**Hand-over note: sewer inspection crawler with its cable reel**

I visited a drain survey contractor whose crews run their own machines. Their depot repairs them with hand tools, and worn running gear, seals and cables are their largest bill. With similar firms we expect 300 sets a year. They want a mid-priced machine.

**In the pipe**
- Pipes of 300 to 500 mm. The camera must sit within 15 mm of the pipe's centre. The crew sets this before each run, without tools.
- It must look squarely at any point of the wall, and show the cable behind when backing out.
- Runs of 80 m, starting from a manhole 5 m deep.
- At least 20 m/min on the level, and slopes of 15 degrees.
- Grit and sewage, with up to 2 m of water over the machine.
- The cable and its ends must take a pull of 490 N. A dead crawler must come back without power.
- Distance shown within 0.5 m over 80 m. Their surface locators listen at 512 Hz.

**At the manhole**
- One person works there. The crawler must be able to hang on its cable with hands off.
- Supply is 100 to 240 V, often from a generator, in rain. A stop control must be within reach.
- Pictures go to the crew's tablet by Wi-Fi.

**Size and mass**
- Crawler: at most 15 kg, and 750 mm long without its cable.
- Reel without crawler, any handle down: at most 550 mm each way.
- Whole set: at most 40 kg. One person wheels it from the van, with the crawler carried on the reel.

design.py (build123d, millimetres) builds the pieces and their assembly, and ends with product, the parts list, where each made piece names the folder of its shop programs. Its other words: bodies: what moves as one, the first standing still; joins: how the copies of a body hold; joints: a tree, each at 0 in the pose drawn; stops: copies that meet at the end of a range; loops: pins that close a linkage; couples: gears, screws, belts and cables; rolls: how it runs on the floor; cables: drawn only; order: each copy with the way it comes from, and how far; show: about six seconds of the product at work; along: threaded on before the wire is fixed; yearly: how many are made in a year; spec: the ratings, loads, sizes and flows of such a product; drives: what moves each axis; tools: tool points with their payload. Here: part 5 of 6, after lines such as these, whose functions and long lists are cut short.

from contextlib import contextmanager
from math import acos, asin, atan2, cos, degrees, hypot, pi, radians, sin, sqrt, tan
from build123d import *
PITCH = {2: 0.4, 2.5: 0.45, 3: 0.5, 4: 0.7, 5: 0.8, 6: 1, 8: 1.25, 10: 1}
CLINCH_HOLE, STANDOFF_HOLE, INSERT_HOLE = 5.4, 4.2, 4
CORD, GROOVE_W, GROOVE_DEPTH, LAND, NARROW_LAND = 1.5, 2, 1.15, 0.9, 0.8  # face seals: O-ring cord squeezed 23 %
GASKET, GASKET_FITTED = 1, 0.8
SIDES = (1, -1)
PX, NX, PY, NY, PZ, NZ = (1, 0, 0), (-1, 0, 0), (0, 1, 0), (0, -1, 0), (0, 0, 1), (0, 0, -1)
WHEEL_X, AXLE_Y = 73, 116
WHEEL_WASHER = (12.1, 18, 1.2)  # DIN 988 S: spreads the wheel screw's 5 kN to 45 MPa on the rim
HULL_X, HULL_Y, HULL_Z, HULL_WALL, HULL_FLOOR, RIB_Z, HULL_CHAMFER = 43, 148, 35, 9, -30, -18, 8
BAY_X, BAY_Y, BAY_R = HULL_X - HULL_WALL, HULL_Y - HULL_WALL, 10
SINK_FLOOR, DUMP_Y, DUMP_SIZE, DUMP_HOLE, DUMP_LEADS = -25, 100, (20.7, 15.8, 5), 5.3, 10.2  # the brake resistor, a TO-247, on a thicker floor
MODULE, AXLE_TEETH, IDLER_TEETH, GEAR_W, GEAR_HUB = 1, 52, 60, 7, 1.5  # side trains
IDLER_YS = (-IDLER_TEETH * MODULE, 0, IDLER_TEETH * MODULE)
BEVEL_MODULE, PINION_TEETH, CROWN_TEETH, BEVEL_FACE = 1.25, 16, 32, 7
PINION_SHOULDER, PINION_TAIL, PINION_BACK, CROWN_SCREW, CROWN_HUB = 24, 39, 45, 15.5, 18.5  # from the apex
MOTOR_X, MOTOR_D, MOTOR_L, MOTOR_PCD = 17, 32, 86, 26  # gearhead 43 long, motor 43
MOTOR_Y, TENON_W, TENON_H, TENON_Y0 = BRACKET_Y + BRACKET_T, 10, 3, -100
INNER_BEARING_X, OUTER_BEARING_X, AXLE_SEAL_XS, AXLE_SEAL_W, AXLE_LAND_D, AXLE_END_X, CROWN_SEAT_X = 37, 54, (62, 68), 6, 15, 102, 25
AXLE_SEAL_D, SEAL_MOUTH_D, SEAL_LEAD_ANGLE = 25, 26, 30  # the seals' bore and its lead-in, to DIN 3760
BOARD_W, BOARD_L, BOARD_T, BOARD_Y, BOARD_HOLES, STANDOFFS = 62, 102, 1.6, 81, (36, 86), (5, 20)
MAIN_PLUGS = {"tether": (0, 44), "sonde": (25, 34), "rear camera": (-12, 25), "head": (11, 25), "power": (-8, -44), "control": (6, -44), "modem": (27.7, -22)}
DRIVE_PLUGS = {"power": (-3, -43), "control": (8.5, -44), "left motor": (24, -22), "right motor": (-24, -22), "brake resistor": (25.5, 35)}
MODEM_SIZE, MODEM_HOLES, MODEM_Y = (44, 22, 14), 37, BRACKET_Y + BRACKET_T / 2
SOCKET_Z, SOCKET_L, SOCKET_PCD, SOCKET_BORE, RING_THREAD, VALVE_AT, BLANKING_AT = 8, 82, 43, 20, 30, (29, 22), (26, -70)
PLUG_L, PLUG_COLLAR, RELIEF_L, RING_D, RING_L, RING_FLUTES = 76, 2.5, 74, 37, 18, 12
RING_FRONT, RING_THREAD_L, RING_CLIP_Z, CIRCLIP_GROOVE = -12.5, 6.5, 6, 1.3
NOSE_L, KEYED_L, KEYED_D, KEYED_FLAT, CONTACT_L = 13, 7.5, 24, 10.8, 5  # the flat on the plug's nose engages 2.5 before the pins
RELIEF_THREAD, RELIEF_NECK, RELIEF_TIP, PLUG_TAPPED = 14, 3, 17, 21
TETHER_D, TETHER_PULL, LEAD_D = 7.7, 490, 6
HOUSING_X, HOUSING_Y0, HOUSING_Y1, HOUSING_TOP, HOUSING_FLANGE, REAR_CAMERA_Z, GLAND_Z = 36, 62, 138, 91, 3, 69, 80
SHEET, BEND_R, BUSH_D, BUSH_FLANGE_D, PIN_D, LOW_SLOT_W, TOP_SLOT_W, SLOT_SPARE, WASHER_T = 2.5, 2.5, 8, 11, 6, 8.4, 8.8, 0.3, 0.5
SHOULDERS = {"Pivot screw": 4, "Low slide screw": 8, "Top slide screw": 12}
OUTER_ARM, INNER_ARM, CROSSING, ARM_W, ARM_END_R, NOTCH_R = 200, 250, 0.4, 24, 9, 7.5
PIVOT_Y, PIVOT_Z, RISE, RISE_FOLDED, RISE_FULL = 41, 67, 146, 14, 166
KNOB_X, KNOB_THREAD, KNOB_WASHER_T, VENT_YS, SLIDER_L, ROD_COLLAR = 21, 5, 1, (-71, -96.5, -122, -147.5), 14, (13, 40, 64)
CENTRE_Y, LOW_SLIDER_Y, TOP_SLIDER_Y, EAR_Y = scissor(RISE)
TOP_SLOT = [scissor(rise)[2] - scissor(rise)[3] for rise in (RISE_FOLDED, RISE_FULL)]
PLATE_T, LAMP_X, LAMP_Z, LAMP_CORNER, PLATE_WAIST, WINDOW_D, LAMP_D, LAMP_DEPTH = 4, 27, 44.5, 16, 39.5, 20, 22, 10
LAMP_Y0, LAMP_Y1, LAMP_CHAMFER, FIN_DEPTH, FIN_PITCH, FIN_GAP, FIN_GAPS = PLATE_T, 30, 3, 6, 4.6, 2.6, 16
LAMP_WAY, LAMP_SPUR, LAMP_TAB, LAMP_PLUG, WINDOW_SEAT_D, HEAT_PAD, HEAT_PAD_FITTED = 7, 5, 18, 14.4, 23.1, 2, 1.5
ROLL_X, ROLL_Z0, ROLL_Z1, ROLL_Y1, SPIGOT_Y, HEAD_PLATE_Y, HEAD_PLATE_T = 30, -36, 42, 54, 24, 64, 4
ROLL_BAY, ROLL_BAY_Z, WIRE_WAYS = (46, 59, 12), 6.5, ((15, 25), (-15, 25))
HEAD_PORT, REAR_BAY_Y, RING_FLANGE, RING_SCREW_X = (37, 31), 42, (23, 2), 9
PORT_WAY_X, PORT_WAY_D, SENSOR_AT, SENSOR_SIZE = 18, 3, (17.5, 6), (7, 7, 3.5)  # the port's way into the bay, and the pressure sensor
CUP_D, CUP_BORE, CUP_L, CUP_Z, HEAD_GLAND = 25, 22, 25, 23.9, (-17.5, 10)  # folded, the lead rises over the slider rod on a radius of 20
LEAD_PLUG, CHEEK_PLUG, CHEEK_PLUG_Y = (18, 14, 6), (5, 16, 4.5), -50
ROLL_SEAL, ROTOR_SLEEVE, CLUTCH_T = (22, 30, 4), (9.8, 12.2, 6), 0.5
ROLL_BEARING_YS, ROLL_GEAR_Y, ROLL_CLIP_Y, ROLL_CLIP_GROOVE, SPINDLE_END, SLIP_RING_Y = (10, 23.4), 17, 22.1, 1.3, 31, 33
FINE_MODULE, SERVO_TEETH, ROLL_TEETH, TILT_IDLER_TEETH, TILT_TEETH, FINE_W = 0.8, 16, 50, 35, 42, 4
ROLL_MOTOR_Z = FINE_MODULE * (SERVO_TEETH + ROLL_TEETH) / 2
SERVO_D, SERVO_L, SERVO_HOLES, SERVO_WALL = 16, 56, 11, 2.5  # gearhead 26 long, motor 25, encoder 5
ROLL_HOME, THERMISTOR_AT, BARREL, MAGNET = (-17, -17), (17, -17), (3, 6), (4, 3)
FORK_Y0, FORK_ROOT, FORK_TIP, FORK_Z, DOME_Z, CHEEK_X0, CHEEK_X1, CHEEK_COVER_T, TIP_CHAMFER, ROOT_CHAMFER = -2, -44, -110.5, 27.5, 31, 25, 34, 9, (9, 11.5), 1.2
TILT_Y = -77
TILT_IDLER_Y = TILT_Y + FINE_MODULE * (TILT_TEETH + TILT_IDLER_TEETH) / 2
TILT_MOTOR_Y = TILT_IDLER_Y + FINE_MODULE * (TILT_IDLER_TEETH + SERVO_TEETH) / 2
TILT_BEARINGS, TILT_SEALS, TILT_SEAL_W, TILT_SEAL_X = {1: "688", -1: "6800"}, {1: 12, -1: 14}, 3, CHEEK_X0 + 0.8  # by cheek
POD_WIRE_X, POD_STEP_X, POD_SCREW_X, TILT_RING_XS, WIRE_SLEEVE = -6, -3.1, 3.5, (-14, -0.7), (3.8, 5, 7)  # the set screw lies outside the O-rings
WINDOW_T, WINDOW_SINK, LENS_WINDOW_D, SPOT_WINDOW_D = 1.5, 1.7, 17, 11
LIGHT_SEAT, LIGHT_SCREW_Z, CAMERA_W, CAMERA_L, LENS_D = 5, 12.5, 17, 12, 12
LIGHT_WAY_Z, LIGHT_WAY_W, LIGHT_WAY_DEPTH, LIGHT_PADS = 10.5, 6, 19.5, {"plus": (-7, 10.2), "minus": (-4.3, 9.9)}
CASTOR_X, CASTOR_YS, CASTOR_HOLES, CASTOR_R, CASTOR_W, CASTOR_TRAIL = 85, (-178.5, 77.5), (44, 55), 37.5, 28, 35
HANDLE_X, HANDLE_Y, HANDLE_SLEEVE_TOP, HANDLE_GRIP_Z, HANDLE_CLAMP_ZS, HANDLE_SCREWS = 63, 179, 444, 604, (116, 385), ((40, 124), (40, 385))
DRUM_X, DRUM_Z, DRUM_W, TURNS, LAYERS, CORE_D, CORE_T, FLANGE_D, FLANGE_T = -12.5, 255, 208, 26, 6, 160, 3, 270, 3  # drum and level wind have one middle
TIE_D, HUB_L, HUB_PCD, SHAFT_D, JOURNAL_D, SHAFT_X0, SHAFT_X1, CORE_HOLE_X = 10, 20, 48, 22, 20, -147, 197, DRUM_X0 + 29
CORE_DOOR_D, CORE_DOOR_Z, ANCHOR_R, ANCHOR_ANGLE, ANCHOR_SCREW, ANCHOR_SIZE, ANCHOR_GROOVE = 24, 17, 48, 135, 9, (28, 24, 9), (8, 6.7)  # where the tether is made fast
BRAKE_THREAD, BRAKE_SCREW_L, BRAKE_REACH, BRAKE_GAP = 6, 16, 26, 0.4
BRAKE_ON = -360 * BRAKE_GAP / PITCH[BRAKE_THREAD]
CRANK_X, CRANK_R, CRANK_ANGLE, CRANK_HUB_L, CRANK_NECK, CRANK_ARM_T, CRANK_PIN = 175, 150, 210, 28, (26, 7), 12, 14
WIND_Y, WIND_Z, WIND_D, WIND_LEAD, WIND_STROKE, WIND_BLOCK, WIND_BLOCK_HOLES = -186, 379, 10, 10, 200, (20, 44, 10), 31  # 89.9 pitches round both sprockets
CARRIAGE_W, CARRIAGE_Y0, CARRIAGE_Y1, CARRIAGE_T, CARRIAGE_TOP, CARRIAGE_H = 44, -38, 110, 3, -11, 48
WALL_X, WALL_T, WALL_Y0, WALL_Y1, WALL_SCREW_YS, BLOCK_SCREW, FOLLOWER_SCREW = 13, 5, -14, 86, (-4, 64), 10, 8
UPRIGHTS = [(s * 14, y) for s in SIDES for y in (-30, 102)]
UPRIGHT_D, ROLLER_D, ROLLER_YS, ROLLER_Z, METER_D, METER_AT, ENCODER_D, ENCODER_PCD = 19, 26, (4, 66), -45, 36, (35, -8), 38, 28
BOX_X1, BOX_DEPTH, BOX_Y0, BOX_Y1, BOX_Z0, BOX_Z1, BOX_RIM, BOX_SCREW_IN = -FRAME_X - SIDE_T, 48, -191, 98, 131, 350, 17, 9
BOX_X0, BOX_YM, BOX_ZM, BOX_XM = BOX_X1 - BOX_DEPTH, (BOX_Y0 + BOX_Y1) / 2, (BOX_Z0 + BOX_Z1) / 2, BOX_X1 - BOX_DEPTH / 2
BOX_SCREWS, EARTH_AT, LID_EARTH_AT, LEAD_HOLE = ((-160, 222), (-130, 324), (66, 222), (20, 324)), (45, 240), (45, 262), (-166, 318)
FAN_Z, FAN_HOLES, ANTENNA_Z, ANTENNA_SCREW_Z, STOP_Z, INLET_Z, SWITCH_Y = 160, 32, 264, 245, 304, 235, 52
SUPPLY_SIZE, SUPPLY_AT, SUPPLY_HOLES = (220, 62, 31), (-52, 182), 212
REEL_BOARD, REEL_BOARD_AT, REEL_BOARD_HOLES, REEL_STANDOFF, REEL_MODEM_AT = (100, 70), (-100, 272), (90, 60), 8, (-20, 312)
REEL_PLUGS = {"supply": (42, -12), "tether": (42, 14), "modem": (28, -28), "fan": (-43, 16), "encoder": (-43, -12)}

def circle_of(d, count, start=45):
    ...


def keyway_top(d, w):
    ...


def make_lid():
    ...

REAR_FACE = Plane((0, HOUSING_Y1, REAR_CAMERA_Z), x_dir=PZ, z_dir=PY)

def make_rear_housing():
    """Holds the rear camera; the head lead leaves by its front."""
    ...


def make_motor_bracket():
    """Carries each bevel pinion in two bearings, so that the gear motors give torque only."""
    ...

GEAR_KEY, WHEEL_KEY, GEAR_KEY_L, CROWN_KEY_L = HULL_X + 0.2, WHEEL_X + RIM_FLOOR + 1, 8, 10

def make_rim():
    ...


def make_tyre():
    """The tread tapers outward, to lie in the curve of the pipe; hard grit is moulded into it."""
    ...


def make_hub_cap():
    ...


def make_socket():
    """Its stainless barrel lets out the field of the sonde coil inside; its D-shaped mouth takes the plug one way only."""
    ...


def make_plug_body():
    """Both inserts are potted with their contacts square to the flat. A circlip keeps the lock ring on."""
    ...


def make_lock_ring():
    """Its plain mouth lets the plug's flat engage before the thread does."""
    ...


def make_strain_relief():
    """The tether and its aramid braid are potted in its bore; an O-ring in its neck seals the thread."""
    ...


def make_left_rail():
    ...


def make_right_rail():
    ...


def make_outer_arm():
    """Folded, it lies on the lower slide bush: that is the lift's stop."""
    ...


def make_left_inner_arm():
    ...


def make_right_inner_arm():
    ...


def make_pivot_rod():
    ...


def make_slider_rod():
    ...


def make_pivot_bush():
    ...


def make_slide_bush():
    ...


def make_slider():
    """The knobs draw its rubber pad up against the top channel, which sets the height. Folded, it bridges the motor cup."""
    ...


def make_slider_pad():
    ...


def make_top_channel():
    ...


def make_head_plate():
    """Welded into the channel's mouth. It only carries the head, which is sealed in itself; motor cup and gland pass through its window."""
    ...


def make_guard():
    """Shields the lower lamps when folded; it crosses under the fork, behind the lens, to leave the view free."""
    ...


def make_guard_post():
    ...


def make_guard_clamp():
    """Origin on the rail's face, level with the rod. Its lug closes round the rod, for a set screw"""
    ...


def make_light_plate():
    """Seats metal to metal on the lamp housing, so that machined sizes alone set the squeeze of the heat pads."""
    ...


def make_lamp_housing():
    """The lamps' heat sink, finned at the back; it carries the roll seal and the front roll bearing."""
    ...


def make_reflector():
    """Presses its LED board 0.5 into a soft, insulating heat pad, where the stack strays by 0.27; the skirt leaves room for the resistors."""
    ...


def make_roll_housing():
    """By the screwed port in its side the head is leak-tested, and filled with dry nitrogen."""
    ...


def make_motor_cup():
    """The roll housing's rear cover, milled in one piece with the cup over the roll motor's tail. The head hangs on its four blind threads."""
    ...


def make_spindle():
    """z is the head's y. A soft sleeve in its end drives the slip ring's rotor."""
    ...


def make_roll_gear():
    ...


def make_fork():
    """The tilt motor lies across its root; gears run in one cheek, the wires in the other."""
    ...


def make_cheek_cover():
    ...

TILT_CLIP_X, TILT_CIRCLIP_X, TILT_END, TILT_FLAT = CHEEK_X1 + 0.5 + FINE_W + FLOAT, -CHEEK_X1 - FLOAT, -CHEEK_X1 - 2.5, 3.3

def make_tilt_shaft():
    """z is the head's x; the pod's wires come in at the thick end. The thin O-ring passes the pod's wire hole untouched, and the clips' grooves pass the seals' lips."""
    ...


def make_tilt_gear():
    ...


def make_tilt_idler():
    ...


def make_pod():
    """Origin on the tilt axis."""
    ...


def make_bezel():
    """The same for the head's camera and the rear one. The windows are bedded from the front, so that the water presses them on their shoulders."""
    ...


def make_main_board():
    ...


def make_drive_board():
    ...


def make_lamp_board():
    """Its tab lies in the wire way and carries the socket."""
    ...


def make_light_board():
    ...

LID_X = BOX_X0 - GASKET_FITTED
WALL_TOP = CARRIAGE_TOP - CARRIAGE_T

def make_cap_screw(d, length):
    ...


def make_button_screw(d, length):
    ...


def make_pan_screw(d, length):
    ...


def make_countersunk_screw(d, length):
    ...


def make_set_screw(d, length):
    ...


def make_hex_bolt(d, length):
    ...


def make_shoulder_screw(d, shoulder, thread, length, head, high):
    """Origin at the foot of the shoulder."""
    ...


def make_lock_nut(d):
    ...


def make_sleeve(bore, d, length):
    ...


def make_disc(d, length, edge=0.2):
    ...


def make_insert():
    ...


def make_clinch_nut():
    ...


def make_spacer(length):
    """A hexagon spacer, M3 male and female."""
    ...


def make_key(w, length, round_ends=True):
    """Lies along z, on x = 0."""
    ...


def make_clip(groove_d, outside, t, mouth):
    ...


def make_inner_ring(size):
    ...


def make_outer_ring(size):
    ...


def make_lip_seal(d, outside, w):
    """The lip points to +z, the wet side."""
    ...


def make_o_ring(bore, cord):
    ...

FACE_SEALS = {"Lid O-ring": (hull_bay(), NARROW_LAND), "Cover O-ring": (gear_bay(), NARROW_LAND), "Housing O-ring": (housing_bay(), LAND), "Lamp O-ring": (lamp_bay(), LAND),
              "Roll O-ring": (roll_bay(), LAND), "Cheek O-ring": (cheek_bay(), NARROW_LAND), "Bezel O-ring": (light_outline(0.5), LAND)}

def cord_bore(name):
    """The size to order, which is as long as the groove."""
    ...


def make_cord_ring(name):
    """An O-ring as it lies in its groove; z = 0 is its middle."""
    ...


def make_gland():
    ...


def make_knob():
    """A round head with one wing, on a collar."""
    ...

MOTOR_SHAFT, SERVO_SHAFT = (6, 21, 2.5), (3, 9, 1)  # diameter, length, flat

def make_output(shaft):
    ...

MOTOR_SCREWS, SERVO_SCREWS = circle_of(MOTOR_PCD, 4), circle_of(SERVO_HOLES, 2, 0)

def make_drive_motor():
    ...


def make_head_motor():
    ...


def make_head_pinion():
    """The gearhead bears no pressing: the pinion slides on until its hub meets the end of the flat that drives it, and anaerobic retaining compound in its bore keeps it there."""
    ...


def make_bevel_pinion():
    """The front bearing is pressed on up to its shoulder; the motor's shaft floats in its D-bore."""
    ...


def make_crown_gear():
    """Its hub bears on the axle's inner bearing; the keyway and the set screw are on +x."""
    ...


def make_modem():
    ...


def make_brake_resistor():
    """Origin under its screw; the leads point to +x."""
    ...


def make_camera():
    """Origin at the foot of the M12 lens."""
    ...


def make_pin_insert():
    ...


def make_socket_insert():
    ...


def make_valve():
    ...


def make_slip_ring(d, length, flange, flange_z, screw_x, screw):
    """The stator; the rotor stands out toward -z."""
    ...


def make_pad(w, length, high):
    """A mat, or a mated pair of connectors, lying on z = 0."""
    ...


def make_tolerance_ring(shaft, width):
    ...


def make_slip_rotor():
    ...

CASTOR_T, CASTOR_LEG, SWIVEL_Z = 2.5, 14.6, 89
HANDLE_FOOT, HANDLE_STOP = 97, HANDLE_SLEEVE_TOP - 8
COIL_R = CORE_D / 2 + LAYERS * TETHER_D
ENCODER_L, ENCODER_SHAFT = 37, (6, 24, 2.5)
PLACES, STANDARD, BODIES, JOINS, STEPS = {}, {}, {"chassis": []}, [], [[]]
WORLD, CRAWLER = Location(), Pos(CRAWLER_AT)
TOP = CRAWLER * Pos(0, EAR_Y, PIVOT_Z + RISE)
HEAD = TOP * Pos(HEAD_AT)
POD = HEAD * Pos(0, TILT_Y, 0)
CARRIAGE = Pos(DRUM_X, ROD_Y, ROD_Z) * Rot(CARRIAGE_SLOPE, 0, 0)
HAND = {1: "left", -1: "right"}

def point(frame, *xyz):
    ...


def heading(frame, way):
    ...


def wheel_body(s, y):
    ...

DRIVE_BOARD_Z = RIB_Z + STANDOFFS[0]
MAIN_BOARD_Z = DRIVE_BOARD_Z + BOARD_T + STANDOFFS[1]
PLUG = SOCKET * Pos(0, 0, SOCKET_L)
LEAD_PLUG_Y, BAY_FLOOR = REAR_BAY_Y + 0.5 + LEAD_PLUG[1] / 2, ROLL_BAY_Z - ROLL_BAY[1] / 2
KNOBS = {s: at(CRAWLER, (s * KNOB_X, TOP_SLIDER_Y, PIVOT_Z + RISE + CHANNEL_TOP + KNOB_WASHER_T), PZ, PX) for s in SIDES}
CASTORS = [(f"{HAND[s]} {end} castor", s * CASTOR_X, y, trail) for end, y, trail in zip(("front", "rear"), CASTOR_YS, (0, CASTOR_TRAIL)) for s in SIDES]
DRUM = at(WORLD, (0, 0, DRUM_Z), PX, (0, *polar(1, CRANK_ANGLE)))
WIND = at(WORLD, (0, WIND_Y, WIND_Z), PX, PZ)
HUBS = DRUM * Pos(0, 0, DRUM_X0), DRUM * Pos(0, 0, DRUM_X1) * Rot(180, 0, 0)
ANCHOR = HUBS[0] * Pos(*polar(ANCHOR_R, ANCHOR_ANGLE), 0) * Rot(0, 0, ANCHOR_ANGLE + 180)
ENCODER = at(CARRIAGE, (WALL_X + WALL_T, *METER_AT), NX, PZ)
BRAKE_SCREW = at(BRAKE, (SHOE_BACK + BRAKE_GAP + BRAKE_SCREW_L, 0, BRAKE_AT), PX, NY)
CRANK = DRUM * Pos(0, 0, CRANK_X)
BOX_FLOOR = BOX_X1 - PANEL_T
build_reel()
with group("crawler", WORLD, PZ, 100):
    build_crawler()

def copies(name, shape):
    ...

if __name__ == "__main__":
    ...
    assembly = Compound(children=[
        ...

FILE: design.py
        *copies("Axle seal", make_lip_seal(AXLE_LAND_D, AXLE_SEAL_D, AXLE_SEAL_W)),  # Axle seal
        *copies("Cover O-ring", make_cord_ring("Cover O-ring")),  # Cover O-ring
        *copies("Crown key", make_key(4, CROWN_KEY_L, round_ends=False)),  # Crown key
        *copies("Crown gear", make_crown_gear()),  # Crown gear
        *copies("Motor bracket", make_motor_bracket()),  # Motor bracket
        *copies("Drive motor", make_drive_motor()),  # Drive motor

        *copies("Drive motor output", make_output(MOTOR_SHAFT)),  # Drive motor output
        *copies("Bevel pinion", make_bevel_pinion()),  # Bevel pinion
        *copies("Socket", make_socket()),  # Socket
        *copies("Sonde coil", make_sleeve(8, SOCKET_BORE - 0.1, 45)),  # Sonde coil
        *copies("Pin insert", make_pin_insert()),  # Pin insert
        *copies("Test valve washer", make_sleeve(5, 8, GASKET)),  # Test valve washer
        *copies("Test valve", make_valve()),  # Test valve
        *copies("Brake resistor", make_brake_resistor()),  # Brake resistor
        *copies("Short spacer", make_spacer(STANDOFFS[0])),  # Short spacer
        *copies("Drive board", make_drive_board()),  # Drive board
        *copies("Long spacer", make_spacer(STANDOFFS[1])),  # Long spacer
        *copies("Main board", make_main_board()),  # Main board
        *copies("Lid O-ring", make_cord_ring("Lid O-ring")),  # Lid O-ring
        *copies("Lid", make_lid()),  # Lid
        *copies("Crawler modem", make_modem()),  # Crawler modem
        *copies("Rear housing", make_rear_housing()),  # Rear housing
        *copies("Camera", make_camera()),  # Camera
        *copies("Light board", make_light_board()),  # Light board
        *copies("Bezel O-ring", make_cord_ring("Bezel O-ring")),  # Bezel O-ring
        *copies("Bezel", make_bezel()),  # Bezel
        *copies("Lens window", make_disc(LENS_WINDOW_D, WINDOW_T)),  # Lens window
        *copies("Spot window", make_disc(SPOT_WINDOW_D, WINDOW_T)),  # Spot window
        *copies("Gland washer", make_sleeve(10, 13, GASKET)),  # Gland washer
        *copies("Housing O-ring", make_cord_ring("Housing O-ring")),  # Housing O-ring
        *copies("Left rail", make_left_rail()),  # Left rail
        *copies("Pivot bush", make_pivot_bush()),  # Pivot bush
        *copies("Slide bush", make_slide_bush()),  # Slide bush
        *copies("Guard post", make_guard_post()),  # Guard post
        *copies("Guard clamp", make_guard_clamp()),  # Guard clamp
        *copies("Right rail", make_right_rail()),  # Right rail
        *copies("Guard", make_guard()),  # Guard
        *copies("Slider rod", make_slider_rod()),  # Slider rod
        *copies("Outer arm", make_outer_arm()),  # Outer arm
        *copies("Left inner arm", make_left_inner_arm()),  # Left inner arm
        *copies("Pivot screw", make_shoulder_screw(PIN_D, SHOULDERS["Pivot screw"], 4, 8, 10, 1.5)),  # Pivot screw
        *copies("Right inner arm", make_right_inner_arm()),  # Right inner arm
        *copies("Pivot rod", make_pivot_rod()),  # Pivot rod
        *copies("Low slide screw", make_shoulder_screw(PIN_D, SHOULDERS["Low slide screw"], 4, 8, 10, 1.5)),  # Low slide screw
        *copies("Top channel", make_top_channel()),  # Top channel
        *copies("Head plate", make_head_plate()),  # Head plate
        *copies("Motor cup", make_motor_cup()),  # Motor cup
        *copies("Lamp housing", make_lamp_housing()),  # Lamp housing
        *copies("Roll seal", make_lip_seal(*ROLL_SEAL)),  # Roll seal
        *copies("Thermistor", make_disc(*BARREL)),  # Thermistor
        *copies("Heat pad", make_disc(LAMP_D, HEAT_PAD)),  # Heat pad
        *copies("Lamp board", make_lamp_board()),  # Lamp board
        *copies("Reflector", make_reflector()),  # Reflector
        *copies("Lamp O-ring", make_cord_ring("Lamp O-ring")),  # Lamp O-ring
        *copies("Light plate", make_light_plate()),  # Light plate
        *copies("Lamp window", make_disc(WINDOW_D + 3, 2)),  # Lamp window
        *copies("Fork", make_fork()),  # Fork
        *copies("Head motor", make_head_motor()),  # Head motor
        *copies("Head motor output", make_output(SERVO_SHAFT)),  # Head motor output
        *copies("Head pinion", make_head_pinion()),  # Head pinion
        *copies("Hall switch", make_disc(*BARREL)),  # Hall switch
        *copies("Tilt seal", make_lip_seal(10, TILT_SEALS[-1], TILT_SEAL_W)),  # Tilt seal
        *copies("Small tilt seal", make_lip_seal(8, TILT_SEALS[1], TILT_SEAL_W)),  # Small tilt seal
        *copies("Tilt circlip", make_clip(8.4, 11.8, 1, 2)),  # Tilt circlip
        *copies("Pod", make_pod()),  # Pod
        *copies("Tilt shaft", make_tilt_shaft()),  # Tilt shaft
        *copies("Wire sleeve", make_sleeve(*WIRE_SLEEVE)),  # Wire sleeve
        *copies("Tilt clutch", make_tolerance_ring(8, FINE_W)),  # Tilt clutch
        *copies("Tilt gear", make_tilt_gear()),  # Tilt gear
        *copies("Tilt idler", make_tilt_idler()),  # Tilt idler
        *copies("Cheek O-ring", make_cord_ring("Cheek O-ring")),  # Cheek O-ring
        *copies("Cheek cover", make_cheek_cover()),  # Cheek cover
        *copies("Spindle", make_spindle()),  # Spindle
        *copies("Roll gear", make_roll_gear()),  # Roll gear
        *copies("Roll clutch", make_tolerance_ring(20, FINE_W)),  # Roll clutch
        *copies("Circlip", make_clip(19, 23.6, 1.2, 4)),  # Circlip
        *copies("Roll housing", make_roll_housing()),  # Roll housing
        *copies("Roll O-ring", make_cord_ring("Roll O-ring")),  # Roll O-ring
        *copies("Head slip ring", make_slip_ring(12.5, 20, RING_FLANGE, REAR_BAY_Y - SLIP_RING_Y, RING_SCREW_X, 2)),  # Head slip ring
        *copies("Head slip ring rotor", make_slip_rotor()),  # Head slip ring rotor
        *copies("Cheek connector", make_pad(*CHEEK_PLUG)),  # Cheek connector
        *copies("Lead connector", make_pad(*LEAD_PLUG)),  # Lead connector
        *copies("Pressure sensor", make_pad(*SENSOR_SIZE)),  # Pressure sensor
        *copies("Slider", make_slider()),  # Slider
        *copies("Slider pad", make_slider_pad()),  # Slider pad
        *copies("Knob", make_knob()),  # Knob
        *copies("Top slide screw", make_shoulder_screw(PIN_D, SHOULDERS["Top slide screw"], 4, 8, 10, 1.5)),  # Top slide screw
        *copies("Wheel washer", make_sleeve(*WHEEL_WASHER)),  # Wheel washer
        *copies("Wheel key", make_key(4, 12)),  # Wheel key
        *copies("Rim", make_rim()),  # Rim
        *copies("Tyre", make_tyre()),  # Tyre
        *copies("Hub cap", make_hub_cap()),  # Hub cap
        *copies("Plug body", make_plug_body()),  # Plug body
        *copies("Socket insert", make_socket_insert()),  # Socket insert
        *copies("Lock ring", make_lock_ring()),  # Lock ring
        *copies("Plug circlip", make_clip(22.9, 28.5, 1.2, 4)),  # Plug circlip
        *copies("Strain relief", make_strain_relief()),  # Strain relief
        *copies("Bearing 6800 inner ring", make_inner_ring("6800")),  # Bearing 6800 inner ring
        *copies("Bearing 6800 outer ring", make_outer_ring("6800")),  # Bearing 6800 outer ring
        *copies("Bearing 6801 inner ring", make_inner_ring("6801")),  # Bearing 6801 inner ring
        *copies("Bearing 6801 outer ring", make_outer_ring("6801")),  # Bearing 6801 outer ring
        *copies("Bearing 688 inner ring", make_inner_ring("688")),  # Bearing 688 inner ring
        *copies("Bearing 688 outer ring", make_outer_ring("688")),  # Bearing 688 outer ring
        *copies("Bearing 6804 inner ring", make_inner_ring("6804")),  # Bearing 6804 inner ring
        *copies("Bearing 6804 outer ring", make_outer_ring("6804")),  # Bearing 6804 outer ring
        *copies("Bearing 686 inner ring", make_inner_ring("686")),  # Bearing 686 inner ring
        *copies("Bearing 686 outer ring", make_outer_ring("686")),  # Bearing 686 outer ring
        *copies("Bearing 6901 inner ring", make_inner_ring("6901")),  # Bearing 6901 inner ring
        *copies("Bearing 6901 outer ring", make_outer_ring("6901")),  # Bearing 6901 outer ring
        *copies("Bearing 6902 inner ring", make_inner_ring("6902")),  # Bearing 6902 inner ring
        *copies("Bearing 6902 outer ring", make_outer_ring("6902")),  # Bearing 6902 outer ring
        *copies("Bearing 698 inner ring", make_inner_ring("698")),  # Bearing 698 inner ring
        *copies("Bearing 698 outer ring", make_outer_ring("698")),  # Bearing 698 outer ring
        *copies("Button screw M3x10", make_button_screw(3, 10)),  # Button screw M3x10
        *copies("Button screw M3x20", make_button_screw(3, 20)),  # Button screw M3x20
        *copies("Button screw M3x6", make_button_screw(3, 6)),  # Button screw M3x6
        *copies("Button screw M4x10", make_button_screw(4, 10)),  # Button screw M4x10
        *copies("Button screw M4x12", make_button_screw(4, 12)),  # Button screw M4x12
        *copies("Button screw M4x35", make_button_screw(4, 35)),  # Button screw M4x35
        *copies("Button screw M4x6", make_button_screw(4, 6)),  # Button screw M4x6
        *copies("Button screw M4x8", make_button_screw(4, 8)),  # Button screw M4x8
        *copies("Button screw M5x12", make_button_screw(5, 12)),  # Button screw M5x12
        *copies("Button screw M5x25", make_button_screw(5, 25)),  # Button screw M5x25
        *copies("Cap screw M2x8", make_cap_screw(2, 8)),  # Cap screw M2x8
        *copies("Cap screw M3x10", make_cap_screw(3, 10)),  # Cap screw M3x10
        *copies("Cap screw M3x12", make_cap_screw(3, 12)),  # Cap screw M3x12
        *copies("Cap screw M3x16", make_cap_screw(3, 16)),  # Cap screw M3x16
        *copies("Cap screw M3x20", make_cap_screw(3, 20)),  # Cap screw M3x20
        *copies("Cap screw M3x30", make_cap_screw(3, 30)),  # Cap screw M3x30
        *copies("Cap screw M3x35", make_cap_screw(3, 35)),  # Cap screw M3x35
        *copies("Cap screw M3x8", make_cap_screw(3, 8)),  # Cap screw M3x8
        *copies("Cap screw M4x40", make_cap_screw(4, 40)),  # Cap screw M4x40
        *copies("Cap screw M4x45", make_cap_screw(4, 45)),  # Cap screw M4x45
        *copies("Cap screw M4x60", make_cap_screw(4, 60)),  # Cap screw M4x60
        *copies("Cap screw M5x6", make_cap_screw(5, 6)),  # Cap screw M5x6
        *copies("Castor axle", make_hex_bolt(6, 45)),  # Castor axle
        *copies("Clinch nut M4", make_clinch_nut()),  # Clinch nut M4
        *copies("Countersunk screw M2.5x10", make_countersunk_screw(2.5, 10)),  # Countersunk screw M2.5x10
        *copies("Countersunk screw M2.5x8", make_countersunk_screw(2.5, 8)),  # Countersunk screw M2.5x8
        *copies("Countersunk screw M3x10", make_countersunk_screw(3, 10)),  # Countersunk screw M3x10
        *copies("Countersunk screw M3x25", make_countersunk_screw(3, 25)),  # Countersunk screw M3x25
        *copies("Countersunk screw M3x8", make_countersunk_screw(3, 8)),  # Countersunk screw M3x8
        *copies("Countersunk screw M4x10", make_countersunk_screw(4, 10)),  # Countersunk screw M4x10
        *copies("Countersunk screw M4x12", make_countersunk_screw(4, 12)),  # Countersunk screw M4x12
        *copies("Countersunk screw M5x12", make_countersunk_screw(5, 12)),  # Countersunk screw M5x12
        *copies("E-clip", make_clip(6, 12, 0.7, 5.25)),  # E-clip
        *copies("Gland", make_gland()),  # Gland
        *copies("Idler dowel", make_disc(4, 14, 0.4)),  # Idler dowel
        *copies("Insert", make_insert()),  # Insert
        *copies("Lock nut M3", make_lock_nut(3)),  # Lock nut M3
        *copies("Lock nut M4", make_lock_nut(4)),  # Lock nut M4
        *copies("Lock nut M5", make_lock_nut(5)),  # Lock nut M5
        *copies("Lock nut M6", make_lock_nut(6)),  # Lock nut M6
        *copies("Magnet", make_disc(*MAGNET)),  # Magnet
        *copies("O-ring 11.5x1.5", make_o_ring(11.5, 1.5)),  # O-ring 11.5x1.5
        *copies("O-ring 17.5x1.5", make_o_ring(17.5, 1.5)),  # O-ring 17.5x1.5
        *copies("O-ring 18x1.5", make_o_ring(18, 1.5)),  # O-ring 18x1.5
        *copies("O-ring 23.5x1.5", make_o_ring(23.5, 1.5)),  # O-ring 23.5x1.5
        *copies("O-ring 6.5x1", make_o_ring(6.5, 1)),  # O-ring 6.5x1
        *copies("O-ring 8.5x1", make_o_ring(8.5, 1)),  # O-ring 8.5x1
        *copies("Pan screw M2x5", make_pan_screw(2, 5)),  # Pan screw M2x5
        *copies("Pan screw M3x10", make_pan_screw(3, 10)),  # Pan screw M3x10
        *copies("Pan screw M3x6", make_pan_screw(3, 6)),  # Pan screw M3x6
        *copies("Pan screw M3x8", make_pan_screw(3, 8)),  # Pan screw M3x8
        *copies("Set screw M3x3", make_set_screw(3, 3)),  # Set screw M3x3
        *copies("Set screw M3x4", make_set_screw(3, 4)),  # Set screw M3x4
        *copies("Set screw M4x4", make_set_screw(4, 4)),  # Set screw M4x4
        *copies("Set screw M4x5", make_set_screw(4, 5)),  # Set screw M4x5
        *copies("Set screw M4x8", make_set_screw(4, 8)),  # Set screw M4x8
        *copies("Set screw M5x6", make_set_screw(5, 6)),  # Set screw M5x6
        *copies("Standoff", make_sleeve(3, STANDOFF_HOLE, REEL_STANDOFF)),  # Standoff
        *copies("Knob washer", make_sleeve(5.3, 10, KNOB_WASHER_T)),  # Knob washer
    ])


# ================================================================ product
def male(d, z0, z1, pitch=None):
    return {"male": True, "d": d, "pitch": pitch or PITCH[d], "from": [0, 0, z0], "to": [0, 0, z1]}


def female(d, start, end, pitch=None):
    return {"male": False, "d": d, "pitch": pitch or PITCH[d], "from": list(start), "to": list(end)}


def face_threads(d, spots, depth):
    return [female(d, (x, y, 0), (x, y, -depth)) for x, y in spots]


def made(material, finish, *names, **more):
    return {name: {"folder": name.lower().replace(" ", "_"), "material": material, "finish": finish, **more} for name in names}


def bought(what, finish, grams=None, **more):
    return {"bought": what, "finish": finish, **({"grams": grams} if grams else {}), **more}


AL, SHEET_AL, STEEL, TURNED_STEEL, POM = "aluminium 6061-T6", "aluminium 5052-H32", "stainless steel 304", "stainless steel 303", "acetal (POM)"
BRIGHT, SATIN, BLACK, PLASTIC, RUBBER = "stainless steel", "aluminium", "black paint", "black plastic", "black rubber"
DRIVE_MOTOR = "brushless planetary gear motor 32 mm, 36 V 50 W, 35:1, with Hall sensors"
HEAD_MOTOR = "planetary gear motor 16 mm, 12 V 2 W, 360:1, with encoder"
WIND_UNIT = "self-reversing lead screw 10 x 10, hardened stainless steel 420, stroke 200, with follower and pawl"
HEAD_RING, REEL_RING = "flanged capsule slip ring 12.5 mm, 12 ways 2 A", "flanged slip ring 22 mm, 4 ways 10 A"
ENCODER_UNIT, HANDLE_UNIT = "incremental shaft encoder 38 mm, 5 V, 600 pulses", "telescopic trolley handle with its own detent lock"
SWIVEL_UNIT, WHEEL_UNIT = "swivel castor bracket 75 mm with brake", "castor wheel 75 x 28, polyamide with rubber tread"
NBR = {"material": "rubber NBR"}

PIECES = {
    **made(AL, SATIN, "Hull", "Side cover", "Lid", "Rear housing", "Motor bracket", "Rim", "Hub cap", "Slider", "Light plate", "Lamp housing", "Reflector", "Roll housing", "Motor cup",
           "Guard clamp", "Fork", "Cheek cover", "Pod", "Bezel", "Tie rod", "Drum hub", "Tether clip", "Bearing block", "Wind block", "Measuring wheel"),
    **made(AL, BLACK, "Crank side", "Box side", "Castor bar", "Top bar", "Post", "Stiffener", "Drum flange", "Drum core", "Brake hub", "Crank", "Carriage top", "Carriage bottom",
           "Encoder wall", "Plain wall"),
    **made(SHEET_AL, BLACK, "Floor", "Top", "Back", "Cradle", "Box", "Box strip", "Box lid"),
    **made(STEEL, BRIGHT, "Left rail", "Right rail", "Outer arm", "Left inner arm", "Right inner arm", "Top channel", "Head plate"),
    **made("stainless spring steel 301", BRIGHT, "Guard"),
    **made("stainless steel 420", BRIGHT, "Front axle", "Rear axle"),
    **made("hardened shaft steel", "chrome", "Guide rod"),
    **made(TURNED_STEEL, BRIGHT, "Idler pin", "Pivot rod", "Slider rod", "Guard post", "Spindle", "Tilt shaft", "Drum shaft", "Brake wheel"),
    **made(TURNED_STEEL, BRIGHT, "Socket", threads=[male(RING_THREAD, SOCKET_L, SOCKET_L - 10, 1.5)]),
    **made(TURNED_STEEL, BRIGHT, "Lock ring", threads=[female(RING_THREAD, (0, 0, -RING_THREAD_L), (0, 0, 0), 1.5)]),
    **made(TURNED_STEEL, BRIGHT, "Plug body", threads=[female(RELIEF_THREAD, (0, 0, PLUG_L - RELIEF_NECK), (0, 0, PLUG_L - PLUG_TAPPED), 1.5)]),
    **made(TURNED_STEEL, BRIGHT, "Strain relief", threads=[male(RELIEF_THREAD, -RELIEF_NECK, -RELIEF_TIP, 1.5)]),
    **made("steel C45", "steel", "Axle gear", "Idler gear"),
    **made("brass C360", "brass", "Roll gear", "Tilt gear", "Tilt idler", "Upright sleeve", "Roller sleeve"),
    **made("phosphor bronze", "bronze", "Brake shoe", "Brake pad"),
    **made(POM, PLASTIC, "Pivot bush", "Slide bush", "Cradle pad", "Grip", "Rod block", "Upright roller", "Cable roller"),
    **made("rubber NBR", RUBBER, "Tyre", "Box gasket", "Slider pad"),
    **made("FR4", "green", "Main board", "Drive board", "Reel board"),
    **made("FR4", "white", "Lamp board", "Light board"),
    **{name: {"bought": norm, **({} if norm.startswith("ORING") else {"finish": BRIGHT})} for name, norm in STANDARD.items()},
    "Earth stud": bought(STANDARD["Earth stud"], BLACK),  # pressed in before the lid is coated, with its thread and seat masked
    "Drive motor": bought(DRIVE_MOTOR, "steel", 410, threads=face_threads(3, MOTOR_SCREWS, 6)),
    "Drive motor output": bought(DRIVE_MOTOR, "steel"),
    "Head motor": bought(HEAD_MOTOR, "steel", 48, threads=face_threads(2, SERVO_SCREWS, 4)),
    "Head motor output": bought(HEAD_MOTOR, "steel"),
    "Head pinion": bought("stock spur gear, module 0.8, 16 teeth, 3 mm D-bore", "steel", material="steel C45"),
    "Bevel pinion": bought("bevel pinion with shank, module 1.25, 16 teeth, case-hardened, 6 mm D-bore", "steel", material="case-hardening steel 16MnCr5"),
    "Crown gear": bought("stock bevel gear, module 1.25, 32 teeth, hardened, bore 12 with keyway", "steel", material="steel C45", threads=[female(3, (10, 0, CROWN_SCREW), (keyway_top(12, 4), 0, CROWN_SCREW))]),
    "Crown key": bought("parallel key DIN 6885 B 4x4x10", "steel", material="steel C45"),
    "Gear key": bought("parallel key DIN 6885 B 4x4x8", "steel", material="steel C45"),
    "Wheel key": bought("parallel key DIN 6885 A 4x4x12", BRIGHT, material=STEEL),
    "Drum key": bought("parallel key DIN 6885 A 6x6x16", "steel", material="steel C45"),
    "Roll clutch": bought("tolerance ring 20 x 21 x 4, slips at 1.5 N m", BRIGHT, material="stainless spring steel 301", flexible=True),
    "Tilt clutch": bought("tolerance ring 8 x 9 x 4, slips at 1.2 N m", BRIGHT, material="stainless spring steel 301", flexible=True),
    "Drag spring": bought("crest-to-crest wave spring 22.5 x 27.5 x 0.4, 3 turns of 4 waves, free height 7.2, 130 N at 4.5", BRIGHT, material="stainless spring steel 301", flexible=True),
    "Tilt circlip": bought("circlip DIN 471 for a 9 mm shaft", "blackened steel", material="spring steel", flexible=True),
    "Plug circlip": bought("circlip DIN 471 for a 24 mm shaft", BRIGHT, material="stainless spring steel 301", flexible=True),
    "Circlip": bought("circlip DIN 471 for a 20 mm shaft", "blackened steel", material="spring steel", flexible=True),
    "Axle seal": bought("rotary shaft seal 15x25x6 with dirt lip, NBR", RUBBER, **NBR),
    "Roll seal": bought("rotary shaft seal 22x30x4, NBR", RUBBER, **NBR),
    "Tilt seal": bought("rotary shaft seal 10x14x3, NBR", RUBBER, **NBR),
    "Small tilt seal": bought("rotary shaft seal 8x12x3, NBR", RUBBER, **NBR),
    **{name: bought(f"O-ring {cord_bore(name)} x {CORD}, NBR 70", RUBBER, **NBR) for name in FACE_SEALS},
    "Grommet": bought("rubber grommet for an 8 mm hole", RUBBER, **NBR),
    "Gland washer": bought("sealing washer 10 x 13 x 1, NBR", RUBBER, **NBR),
    "Test valve washer": bought("sealing washer 5 x 8 x 1, NBR", RUBBER, **NBR),
    "Wire sleeve": bought("silicone sleeving 5 x 3.8, cut 7 long", "white rubber", material="silicone"),
    "Rotor sleeve": bought("silicone sleeving 12.2 x 9.8, cut 6 long", "white rubber", material="silicone"),
    "Heat pad": bought("insulating silicone gap pad 22 x 2, soft, 6 W/mK", "grey rubber", material="silicone"),
    "Air filter": bought("water-repellent open-cell filter mat 34 x 52 x 5, with adhesive edge", RUBBER, 1, material="foam"),
    "Fan filter": bought("water-repellent filter mat for a 40 mm fan, 3 thick", RUBBER, 1, material="foam"),
    **dict.fromkeys(("Crank pin", "Brake pin"), bought("spring pin ISO 8752 5x28", BRIGHT, material="stainless spring steel 301")),
    **{name: bought(f"low-head shoulder screw 6 x {length}, M4, with locking patch", BRIGHT, material=STEEL, threads=[male(4, 0, -8)]) for name, length in SHOULDERS.items()},
    "Grip screw": bought("shoulder screw ISO 7379 8 x 30, M6, class 12.9, with locking patch", "blackened steel", material="alloy steel 42CrMo4", threads=[male(6, 0, -11)]),
    "Knob": bought("wing knob M5x12 with plastic head", PLASTIC, 6, threads=[male(KNOB_THREAD, 0, -12)]),
    "Brake screw": bought("adjustable clamping lever M6x16, stainless screw with hardened flat point, die-cast flag", BLACK, 14, threads=[male(BRAKE_THREAD, 0, -BRAKE_SCREW_L)]),
    "Grip cap": bought("domed hole plug for a 13.5 mm hole", PLASTIC, material="LDPE"),
    "Wheel washer": bought("support washer DIN 988 S 12 x 18 x 1.2, hardened", BRIGHT, material="stainless spring steel 301"),
    **{name: bought(f"hexagon spacer M3x{h}, male and female", "brass", material="brass C360", threads=[male(3, 0, -5), female(3, (0, 0, h), (0, 0, h - min(h - 0.8, 8)))])
       for name, h in zip(("Short spacer", "Long spacer"), STANDOFFS)},
    "Lamp window": bought("toughened glass disc 23 x 2", "clear", material="glass"),
    "Lens window": bought("sapphire-coated glass disc 17 x 1.5", "clear", material="glass"),
    "Spot window": bought("toughened glass disc 11 x 1.5", "clear", material="glass"),
    "Camera": bought("2 MP camera module 17 x 17 with M12 lens, 5 V 1 W", PLASTIC, 9),
    "Hall switch": bought("Hall switch in a 3 mm barrel, 5 V", PLASTIC),
    "Thermistor": bought("NTC thermistor 10k in a 3 mm barrel", PLASTIC),
    "Pressure sensor": bought("absolute pressure sensor 7 x 7, 0.2 to 2.5 bar, 5 V, analogue output", PLASTIC, 1),
    "Brake resistor": bought("thick-film power resistor TO-247, 22 ohms 100 W, insulated tab", PLASTIC, 6),
    "Cheek connector": bought("keyed wire-to-wire connector pair, 12 ways 1 A", "white plastic", 1),
    "Lead connector": bought("keyed wire-to-wire connector pair, 20 ways 2 A", "white plastic", 2),
    "Head slip ring": bought(HEAD_RING, PLASTIC, 6),
    "Head slip ring rotor": bought(HEAD_RING, PLASTIC, 2),
    "Reel slip ring": bought(REEL_RING, PLASTIC, 30),
    "Reel slip ring rotor": bought(REEL_RING, PLASTIC, 5),
    "Sonde coil": bought("512 Hz sonde coil on a ferrite tube, 12 V 1 W", "copper", 60),
    "Pin insert": bought("connector insert, 4 pins 10 A, polarised", "white plastic", 7),
    "Socket insert": bought("connector insert, 4 sockets 10 A, polarised", "white plastic", 5),
    "Test valve": bought("leak-test valve M5 with sealing cap", BRIGHT, 7, threads=[male(5, 0, -6)]),
    "Crawler modem": bought("two-wire Ethernet modem with video encoder, 12 V 3 W", PLASTIC, 25),
    "Reel modem": bought("two-wire Ethernet modem with Wi-Fi access point, 12 V 3 W", PLASTIC, 25),
    "Tether": bought("tether cable 7.7 mm, 2 x 1.5 mm2 and a twisted pair, aramid braid, 100 m", "#e2531b rubber", 6500, material="TPU"),
    "Chain": bought("roller chain 04C, 90 links", "blackened steel", 85),
    "Drum sprocket": bought("sprocket 04C, 17 teeth, bore 22", "steel", material="steel C45", threads=[female(3, (14, 0, 7), (11, 0, 7))]),
    "Screw sprocket": bought("sprocket 04C, 22 teeth, bore 10", "steel", material="steel C45", threads=[female(4, (10, 0, 7), (5, 0, 7))]),
    "Wind screw": bought(WIND_UNIT, BRIGHT, 160),
    "Wind follower": bought(WIND_UNIT, BRIGHT, 45, threads=[female(3, (0, s * FOLLOWER_SCREW, CARRIAGE_TOP), (0, s * FOLLOWER_SCREW, CARRIAGE_TOP + 7)) for s in SIDES]),
    "Encoder": bought(ENCODER_UNIT, PLASTIC, 105, threads=face_threads(3, circle_of(ENCODER_PCD, 3, 0), 7)),
    "Encoder shaft": bought(ENCODER_UNIT, BRIGHT),
    "Rigid castor": bought("rigid castor bracket 75 mm", BLACK, 170),
    "Swivel plate": bought(SWIVEL_UNIT, BLACK, 130),
    "Swivel fork": bought(SWIVEL_UNIT, BLACK, 170),
    "Castor wheel": bought(WHEEL_UNIT, "white plastic", 55),
    "Castor tread": bought(WHEEL_UNIT, RUBBER, 55),
    "Handle sleeves": bought(HANDLE_UNIT, PLASTIC, 420),
    "Handle": bought(HANDLE_UNIT, PLASTIC, 280),
    "Carrying ring": bought("carrying ring with M4 stud", BRIGHT, 22, threads=[male(4, 0, -9)]),
    "Plug clip": bought("spring clip for 22 mm", PLASTIC, 4),
    "Power supply": bought("enclosed power supply, 100-240 V to 55 V 350 W, potted, trimmed to 56 V", SATIN, 680),
    "Fan": bought("fan 40 x 10, 12 V 1 W", PLASTIC, 16),
    "Stop button": bought("emergency stop mushroom head, 22 mm, latching", "red plastic", 25, threads=[male(22, 0, -14, 1.5)]),
    "Stop contacts": bought("contact block, 2 NC 10 A, with M22 collar", PLASTIC, 30, threads=[female(22, (0, 0, 0), (0, 0, 13), 1.5)]),
    "Mains switch": bought("sealed rocker switch 30 x 22, IP65, 2 poles, 250 V 16 A", "dark green plastic", 15),
    "Mains inlet": bought("IEC 60320 C14 inlet with 5 A fuse and IP54 seals, snap-in", PLASTIC, 18),
    "Earth washer": bought("serrated lock washer DIN 6798 A 4.3", BRIGHT, material=STEEL),
    "Earth tag": bought("ring terminal M4", "brass"),
    "Antenna": bought("2.4 GHz panel antenna with M6 stud", PLASTIC, 14, threads=[male(6, 0, -9)]),
}


def joint(name, on, frame, axis=PZ, moves=None, kind="hinge", **more):
    return {"name": name, "type": kind, "on": on, "moves": moves or name, "at": point(frame, 0, 0, 0), "axis": heading(frame, axis), **more}


def mesh(follows, drive, ratio, *between, **more):
    return {"follows": follows, "drive": drive, "ratio": ratio, "between": list(between), **more}


def side_train(k, s):
    """One side's couples, from the front wheel back."""
    train = [(wheel_body(s, -1), f"Axle gear-{2 * k + 1}", AXLE_TEETH), *((f"{HAND[s]} idler {n}", f"Idler gear-{3 * k + n}", IDLER_TEETH) for n in (1, 2, 3)), (wheel_body(s, 1), f"Axle gear-{2 * k + 2}", AXLE_TEETH)]
    return [mesh(f"{HAND[s]} motor", train[0][0], -s * CROWN_TEETH / PINION_TEETH, f"Bevel pinion-{k + 1}", f"Crown gear-{k + 1}"),
            *(mesh(b[0], a[0], -a[2] / b[2], b[1], a[1]) for a, b in zip(train, train[1:]))]


ARM_ANGLE = lambda rise: degrees(asin(rise / OUTER_ARM))
LIFT_RANGE = [ARM_ANGLE(rise) - ARM_ANGLE(RISE) for rise in (RISE_FOLDED, RISE_FULL)]
KNOBS_LOOSE = {f"{HAND[s]} knob": 180 for s in SIDES}
ON_ARMS = lambda y, rise: CRAWLER * Pos(0, y, PIVOT_Z + rise)

JOINTS = [
    *(joint(wheel_body(s, y), "chassis", CRAWLER * Pos(s * WHEEL_X, y, 0), PX) for s in SIDES for y in (-AXLE_Y, AXLE_Y)),
    *(joint(f"{HAND[s]} idler {k + 1}", "chassis", CRAWLER * Pos(s * (HULL_X + 5), y, 0), PX) for s in SIDES for k, y in enumerate(IDLER_YS)),
    *(joint(f"{HAND[s]} motor", "chassis", CRAWLER * Pos(s * MOTOR_X, MOTOR_Y, 0), PY) for s in SIDES),
    joint("lift", "chassis", ON_ARMS(PIVOT_Y, 0), NX, "outer arms", range=LIFT_RANGE, after=KNOBS_LOOSE, holds_by=["Slider pad-1", "Top channel-1"]),
    joint("crossing", "outer arms", ON_ARMS(CENTRE_Y, CROSSING * RISE), PX, "inner arms"),
    joint("ear", "inner arms", TOP, PX, "top"),
    joint("slider", "top", ON_ARMS(TOP_SLIDER_Y, RISE), PY, kind="slide", range=[y - TOP_SLIDER_Y + EAR_Y for y in TOP_SLOT], after=KNOBS_LOOSE, holds_by=["Slider pad-1", "Top channel-1"]),
    *(joint(f"{HAND[s]} knob", "slider", KNOBS[s], kind="screw", pitch=PITCH[KNOB_THREAD], range=[0, 360]) for s in SIDES),
    joint("head roll", "top", HEAD, PY, "fork", range=[-180, 180]),
    joint("roll motor", "top", HEAD * Pos(0, SPIGOT_Y, ROLL_MOTOR_Z), PY),
    joint("head tilt", "fork", POD, NX, "pod", range=[-90, 90]),
    joint("tilt idler", "fork", HEAD * Pos(CHEEK_X1, TILT_IDLER_Y, 0), NX),
    joint("tilt motor", "fork", HEAD * Pos(CHEEK_X1, TILT_MOTOR_Y, 0), NX),
    joint("brake screw", "chassis", BRAKE_SCREW, kind="screw", pitch=PITCH[BRAKE_THREAD], range=[BRAKE_ON, 0]),
    joint("drum", "chassis", DRUM, holds_by=["Brake pad-1", "Brake wheel-1"]),
    joint("grip", "drum", CRANK * Pos(CRANK_R, 0, CRANK_HUB_L)),
    joint("wind screw", "chassis", WIND),
    joint("carriage", "chassis", CARRIAGE, PX, kind="slide", range=[-WIND_STROKE / 2, WIND_STROKE / 2]),
    joint("measuring wheel", "carriage", ENCODER),
    *(joint(f"cable roller {k + 1}", "carriage", CARRIAGE * Pos(0, y, ROLLER_Z), PX) for k, y in enumerate(ROLLER_YS)),
    *(joint(f"upright roller {k + 1}", "carriage", CARRIAGE * Pos(x, y, WALL_TOP - CARRIAGE_H / 2)) for k, (x, y) in enumerate(UPRIGHTS)),
    *(joint(f"{name} fork", "chassis", Pos(x, y, SWIVEL_Z)) for name, x, y, trail in CASTORS if trail),
    *(joint(name, f"{name} fork" if trail else "chassis", Pos(x, y + trail, CASTOR_R), PX) for name, x, y, trail in CASTORS),
    joint("handle", "chassis", Pos(HANDLE_X, HANDLE_Y, HANDLE_STOP), kind="slide", range=[HANDLE_SLEEVE_TOP - HANDLE_GRIP_Z, 0], holds_by=["Handle-1", "Handle sleeves-1"]),
]


def run(body, frame, *stops):
    """A cable's stops (place, heading) on one body."""
    return [[body, point(frame, *spot), heading(frame, Vector(way).normalized())] for spot, way in stops]


def cable(d, colour, *runs):
    return {"d": d, "finish": f"{colour} rubber", "through": [stop for stops in runs for stop in stops]}


def in_box(d, colour, *stops):
    return cable(d, colour, run("chassis", WORLD, *stops))


def in_hull(d, colour, *stops):
    return cable(d, colour, run("chassis", CRAWLER, *stops))


def in_head(colour, *stops):
    return cable(1.5, colour, run("top", HEAD, *stops))


def on_main(plug, aside=0, above=0):
    x, y = MAIN_PLUGS[plug]
    return x + aside, BOARD_Y + y, MAIN_BOARD_Z + BOARD_T + above


def on_drive(plug, aside=0):
    x, y = DRIVE_PLUGS[plug]
    return x + aside, BOARD_Y + y, DRIVE_BOARD_Z + BOARD_T


def on_reel_board(plug, aside=0):
    x, y = REEL_PLUGS[plug]
    return BOX_X1 - REEL_STANDOFF - BOARD_T, REEL_BOARD_AT[0] + x, REEL_BOARD_AT[1] - y + aside


def from_lead_plug(aside):
    return (LEAD_PLUG[0] / 2, LEAD_PLUG_Y + aside, PLUG_Z), PX


def from_cheek_plug(z):
    return (CHEEK_PLUG_X, CHEEK_PLUG_Y - CHEEK_PLUG[1] / 2, z), NY


def into_pod(z, y):
    """From the cheek's connector through the hollow tilt shaft."""
    return [*run("fork", HEAD, from_cheek_plug(z), ((WIRE_X - 0.8, TILT_Y + 4 + y, z), NY), ((TILT_END + 1, TILT_Y + y, z), PX)), *run("pod", POD, ((POD_WIRE_X - 4, y, z), PX), ((POD_WIRE_X + y, -4.5, z), NY))]


def to_light_board(pole, k):
    """Behind the camera, and up the way beside it."""
    return ((POD_WIRE_X + k, 6, CAMERA_BACK - 1.3), PY), ((*LIGHT_PADS[pole], -13), PZ), ((*LIGHT_PADS[pole], -LIGHT_SEAT), PZ)


CABLE_Z, BOWED_Z, ANCHOR_Z = ROLLER_Z + (ROLLER_D + TETHER_D) / 2, METER_AT[1] - (METER_D + TETHER_D) / 2, ANCHOR_GROOVE[1] / 2
ORANGE, SUPPLY_TOP, MODEM_REAR, ANCHOR_END = "#e2531b", SUPPLY_AT[1] + SUPPLY_SIZE[1] / 2, MODEM_Y + MODEM_SIZE[1] / 2, ANCHOR_SIZE[1] / 2
WIRE_Y, WIRE_X, (WAY_X, WAY_Z), RING_BACK, GAP_X = LAMP_Y0 + 3.8, -CHEEK_X1 - 5.5, WIRE_WAYS[0], SLIP_RING_Y + 20, (BAY_X + BOARD_W / 2) / 2
GLAND_MOUTH, PLUG_Z, MOTOR_TAIL = (HEAD_GLAND[0], HEAD_PLATE_Y + GASKET_FITTED - 7, HEAD_GLAND[1]), BAY_FLOOR + LEAD_PLUG[2] / 2, SPIGOT_Y + SERVO_WALL + SERVO_L
CHEEK_PLUG_X, CAMERA_BACK, LIGHT_CORES = -CHEEK_X1 - CHEEK_PLUG[2] / 2, -LIGHT_SEAT - CAMERA_L, (("red", "plus", -1), ("black", "minus", 1))
# The encoder's lead hangs in a loop inside the box side, which the carriage draws out at the far end of its stroke
LOOP_X, LOOP_Z, LOOP_R, LEAD_BEND = -134, 262, 18, 12
SERVICE_LOOP = (((LOOP_X, LEAD_HOLE[0] - 2 * LOOP_R, LOOP_Z), NZ), ((LOOP_X, LEAD_HOLE[0] - LOOP_R, LOOP_Z - LOOP_R), PY), ((LOOP_X, LEAD_HOLE[0], LOOP_Z), PZ),
                ((LOOP_X, LEAD_HOLE[0], LEAD_HOLE[1] - LEAD_BEND), PZ), ((LOOP_X - LEAD_BEND, *LEAD_HOLE), NX))

CABLES = [
    # box: mains, earth, 56 V
    in_box(4, "black", ((BOX_XM, 73, INLET_Z + 5), NY), ((BOX_XM, 50, 270), PZ), ((BOX_XM, 50, 330), PZ)),
    in_box(4, "black", ((-178, 42, 330), NZ), ((-176, 36, SUPPLY_TOP), NZ)),
    in_box(2, "green", ((-165, 73, INLET_Z - 6), NY), ((-156, 58, 236), (0.4, -1, 0.3)), ((BOX_FLOOR - 1.7, EARTH_AT[0] + 4, EARTH_AT[1]), NY)),
    in_box(2, "green", ((BOX_FLOOR - 1.7, EARTH_AT[0], EARTH_AT[1] - 4), NZ), ((-158, 42, SUPPLY_TOP), NZ)),
    in_box(2, "green", ((BOX_FLOOR - 1.7, EARTH_AT[0] - 4, EARTH_AT[1]), NY), ((-172, 18, 246), (-1, 0, 0.3)), ((LID_X + 1.7, LID_EARTH_AT[0] - 4, LID_EARTH_AT[1]), (-1, 0.6, 0))),
    in_box(2.8, "red", ((-166, 26, SUPPLY_TOP), PZ), ((-166, 28, 270), PZ), ((-164, 60, 300), PY)),
    in_box(2.8, "red", ((-184, 60, 308), NY), ((-186, -30, 288), NY), (on_reel_board("supply", 2), PX)),
    in_box(2.8, "black", ((-174, 16, SUPPLY_TOP), PZ), ((-186, -10, 232), (-0.3, -1, 0.6)), ((-186, -42, 274), (0.2, -0.6, 1)), (on_reel_board("supply", -2), PX)),
    in_box(4, "red", (on_reel_board("tether"), NX), ((-174, -52, 257), (-1, 0.8, 0)), ((-185, -32, DRUM_Z), (-0.35, 1, 0)), ((-189, -12, DRUM_Z), PY), ((-177, 0, DRUM_Z), PX)),
    # box: modem, antenna, fan, cable encoder
    in_box(3, "grey", (on_reel_board("modem"), NX), ((-178, -50, 305), PY), ((-165, -28, 310), PX)),
    in_box(1.5, "black", ((-160, -35, 318), NY), ((-182, -110, 300), (0, -1, -0.5)), ((BOX_XM, BOX_Y0 + 9, ANTENNA_Z), NY)),
    in_box(2.5, "black", (on_reel_board("fan"), NX), ((-176, -166, 226), NZ), ((BOX_XM, BOX_Y0 + 14, FAN_Z + 19), (0, -1, -0.6))),
    cable(4, "black", run("carriage", CARRIAGE, ((WALL_X + WALL_T + ENCODER_L - 5, METER_AT[0], METER_AT[1] - ENCODER_D / 2), NZ), ((18, 36, -73), NX)),
          run("chassis", WORLD, ((-98, -190, 290), (-1, 0, -0.1)), *SERVICE_LOOP, ((-156, *LEAD_HOLE), NX), ((-178, -156, 302), (0, 0.6, -0.8)), (on_reel_board("encoder"), PX))),
    # tether: slip ring to drum, drum to plug, socket to main board
    cable(4, ORANGE, run("drum", DRUM, ((0, 0, BOX_X1 + 8), PZ), ((0, -1.5, CORE_HOLE_X - 10), PZ), ((0, 10, CORE_HOLE_X + 1), PY), ((-6, 46, CORE_HOLE_X - 6), (-1, 0.7, -0.8))), run("drum", ANCHOR, ((0, ANCHOR_END + 2, ANCHOR_Z + 1), NY))),
    cable(TETHER_D, ORANGE, run("drum", ANCHOR, ((0, ANCHOR_END + 2, ANCHOR_Z), NY), ((0, -ANCHOR_END, ANCHOR_Z), NY)), run("drum", HUBS[0], ((1.5 - CORE_D / 2, 0, CORE_DOOR_Z), (-0.6, -0.8, 0)))),
    cable(TETHER_D, ORANGE, run("chassis", WORLD, ((DRUM_X, -22, DRUM_Z + COIL_R + 2), (0, -1, -0.17))),
          run("carriage", CARRIAGE, *(((0, y, z), NY) for y, z in ((CARRIAGE_Y1, CABLE_Z), (ROLLER_YS[1], CABLE_Z), (METER_AT[0], BOWED_Z), (ROLLER_YS[0], CABLE_Z), (CARRIAGE_Y0, CABLE_Z)))),
          run("chassis", CRAWLER, ((-16, 681, 147), (0.2, -1, -0.72)), ((0, 535, 55), (0, -1, -0.46))), run("chassis", PLUG, ((0, 0, PLUG_L + RELIEF_L), NZ), ((0, 0, 3), NZ))),
    *(in_hull(2.2, colour, ((x, HULL_Y + SOCKET_L - NOSE_L - 12, SOCKET_Z + z), NY), ((x, HULL_Y, SOCKET_Z + z), NY), ((2 * x, 134, 22), (0, -1, 1.5)), (on_main("tether", aside), NZ))
      for colour, x, z, aside in (("red", -2.3, 0, -6), ("black", 0, 1, -2), ("blue", 2.3, 0, 4))),
    # hull: sonde, drive board, wheel motors, brake resistor, modem, rear camera
    *(in_hull(1.2, "white", ((6 + k, HULL_Y + 8, SOCKET_Z + 3 - k), NY), ((7 + k, 137, 12 - k), (0.3, -1, 0.4)), ((22 + k, 122, 22), (0.5, -1, 0)), (on_main("sonde", k), NZ)) for k in SIDES),
    *(in_hull(2.2, colour, (on_main("power", aside), PZ), (on_main("power", aside, 15), PZ), ((-8 + aside, 30, 32.5), NY), ((-6 + aside, 21.5, 22), NZ), ((-3 + aside, 21.5, 2), NZ), (Vector(on_drive("power", aside)) + (0, 0, 3), PY))
      for colour, aside in (("red", -2), ("black", 2))),
    in_hull(2.2, "grey", (on_main("control"), (0, -0.5, 1)), ((on_main("control")[0], 24, 8), NZ), (on_drive("control"), (0, 1, -1))),
    *(in_hull(4, "black", (on_drive(f"{HAND[s]} motor"), (0, -1, 1)), ((s * 25, 38, -2), NY), ((s * 25, MOTOR_Y + MOTOR_L, -2), NY)) for s in SIDES),
    *(in_hull(1.5, "white", ((DUMP_SIZE[0] - DUMP_HOLE, DUMP_Y + k * DUMP_LEADS / 2, SINK_FLOOR + 2.5), PX), ((GAP_X, DUMP_Y + 4 + 2 * k, DRIVE_BOARD_Z - 2), PZ), ((GAP_X, DUMP_Y + 5 + 2 * k, DRIVE_BOARD_Z + 6), (0, 0.2, 1)),
              (Vector(on_drive("brake resistor", 1.25 * k)) + (0, -2, 13), (-0.3, 1, -0.6)), (on_drive("brake resistor", 1.25 * k), NZ)) for k in SIDES),
    in_hull(3, "grey", (on_main("modem"), PZ), (Vector(on_main("modem", 0, 16)) + (0, -12, 0), NY), ((10, -30, 25), NY), ((0, MODEM_REAR, 25), NY)),
    cable(3, "grey", run("chassis", CRAWLER, (on_main("rear camera", 2), PZ), (on_main("rear camera", 2, 36), PZ)), run("chassis", CRAWLER * REAR_FACE.location, *(((POD_WIRE_X, -0.5, z), PZ) for z in (-26, CAMERA_BACK)))),
    *(cable(1, colour, run("chassis", CRAWLER, (on_main("rear camera", k - 4), PZ), (on_main("rear camera", k - 4, 36), PZ)),
            run("chassis", CRAWLER * REAR_FACE.location, *(((POD_WIRE_X + 0.55 * k, 1.8, z), PZ) for z in (-26, -21)), *to_light_board(pole, k))) for colour, pole, k in LIGHT_CORES),
    # the head lead, with a bow that leaves it slack at full lift, and its cores to the connector in the roll housing
    cable(LEAD_D, ORANGE, run("chassis", CRAWLER, (on_main("head"), PZ), (on_main("head", 0, 38), PZ), ((0, HOUSING_Y0 + 10, GLAND_Z), NY), ((0, HOUSING_Y0 - 18, GLAND_Z), NY), ((20, -10, 86), (0.2, -1, 0.4))),
          run("top", HEAD, (Vector(GLAND_MOUTH) + (0, 25, 0), NY), (GLAND_MOUTH, NY))),
    cable(2.5, "grey", run("top", HEAD, (GLAND_MOUTH, NY), ((-17.5, LEAD_PLUG_Y, 1), NZ), ((-17, LEAD_PLUG_Y, -10), (0.1, 0, -1)), ((-LEAD_PLUG[0] / 2, LEAD_PLUG_Y, PLUG_Z), PX))),
    # from that connector: slip ring, roll motor, its Hall switch, thermistor, pressure sensor, the four lamps
    in_head("grey", from_lead_plug(4), ((14, 54.5, -13), PZ), ((6, 57, -4), (-1, 0, 0.6)), ((1, RING_BACK, -1), NY)),
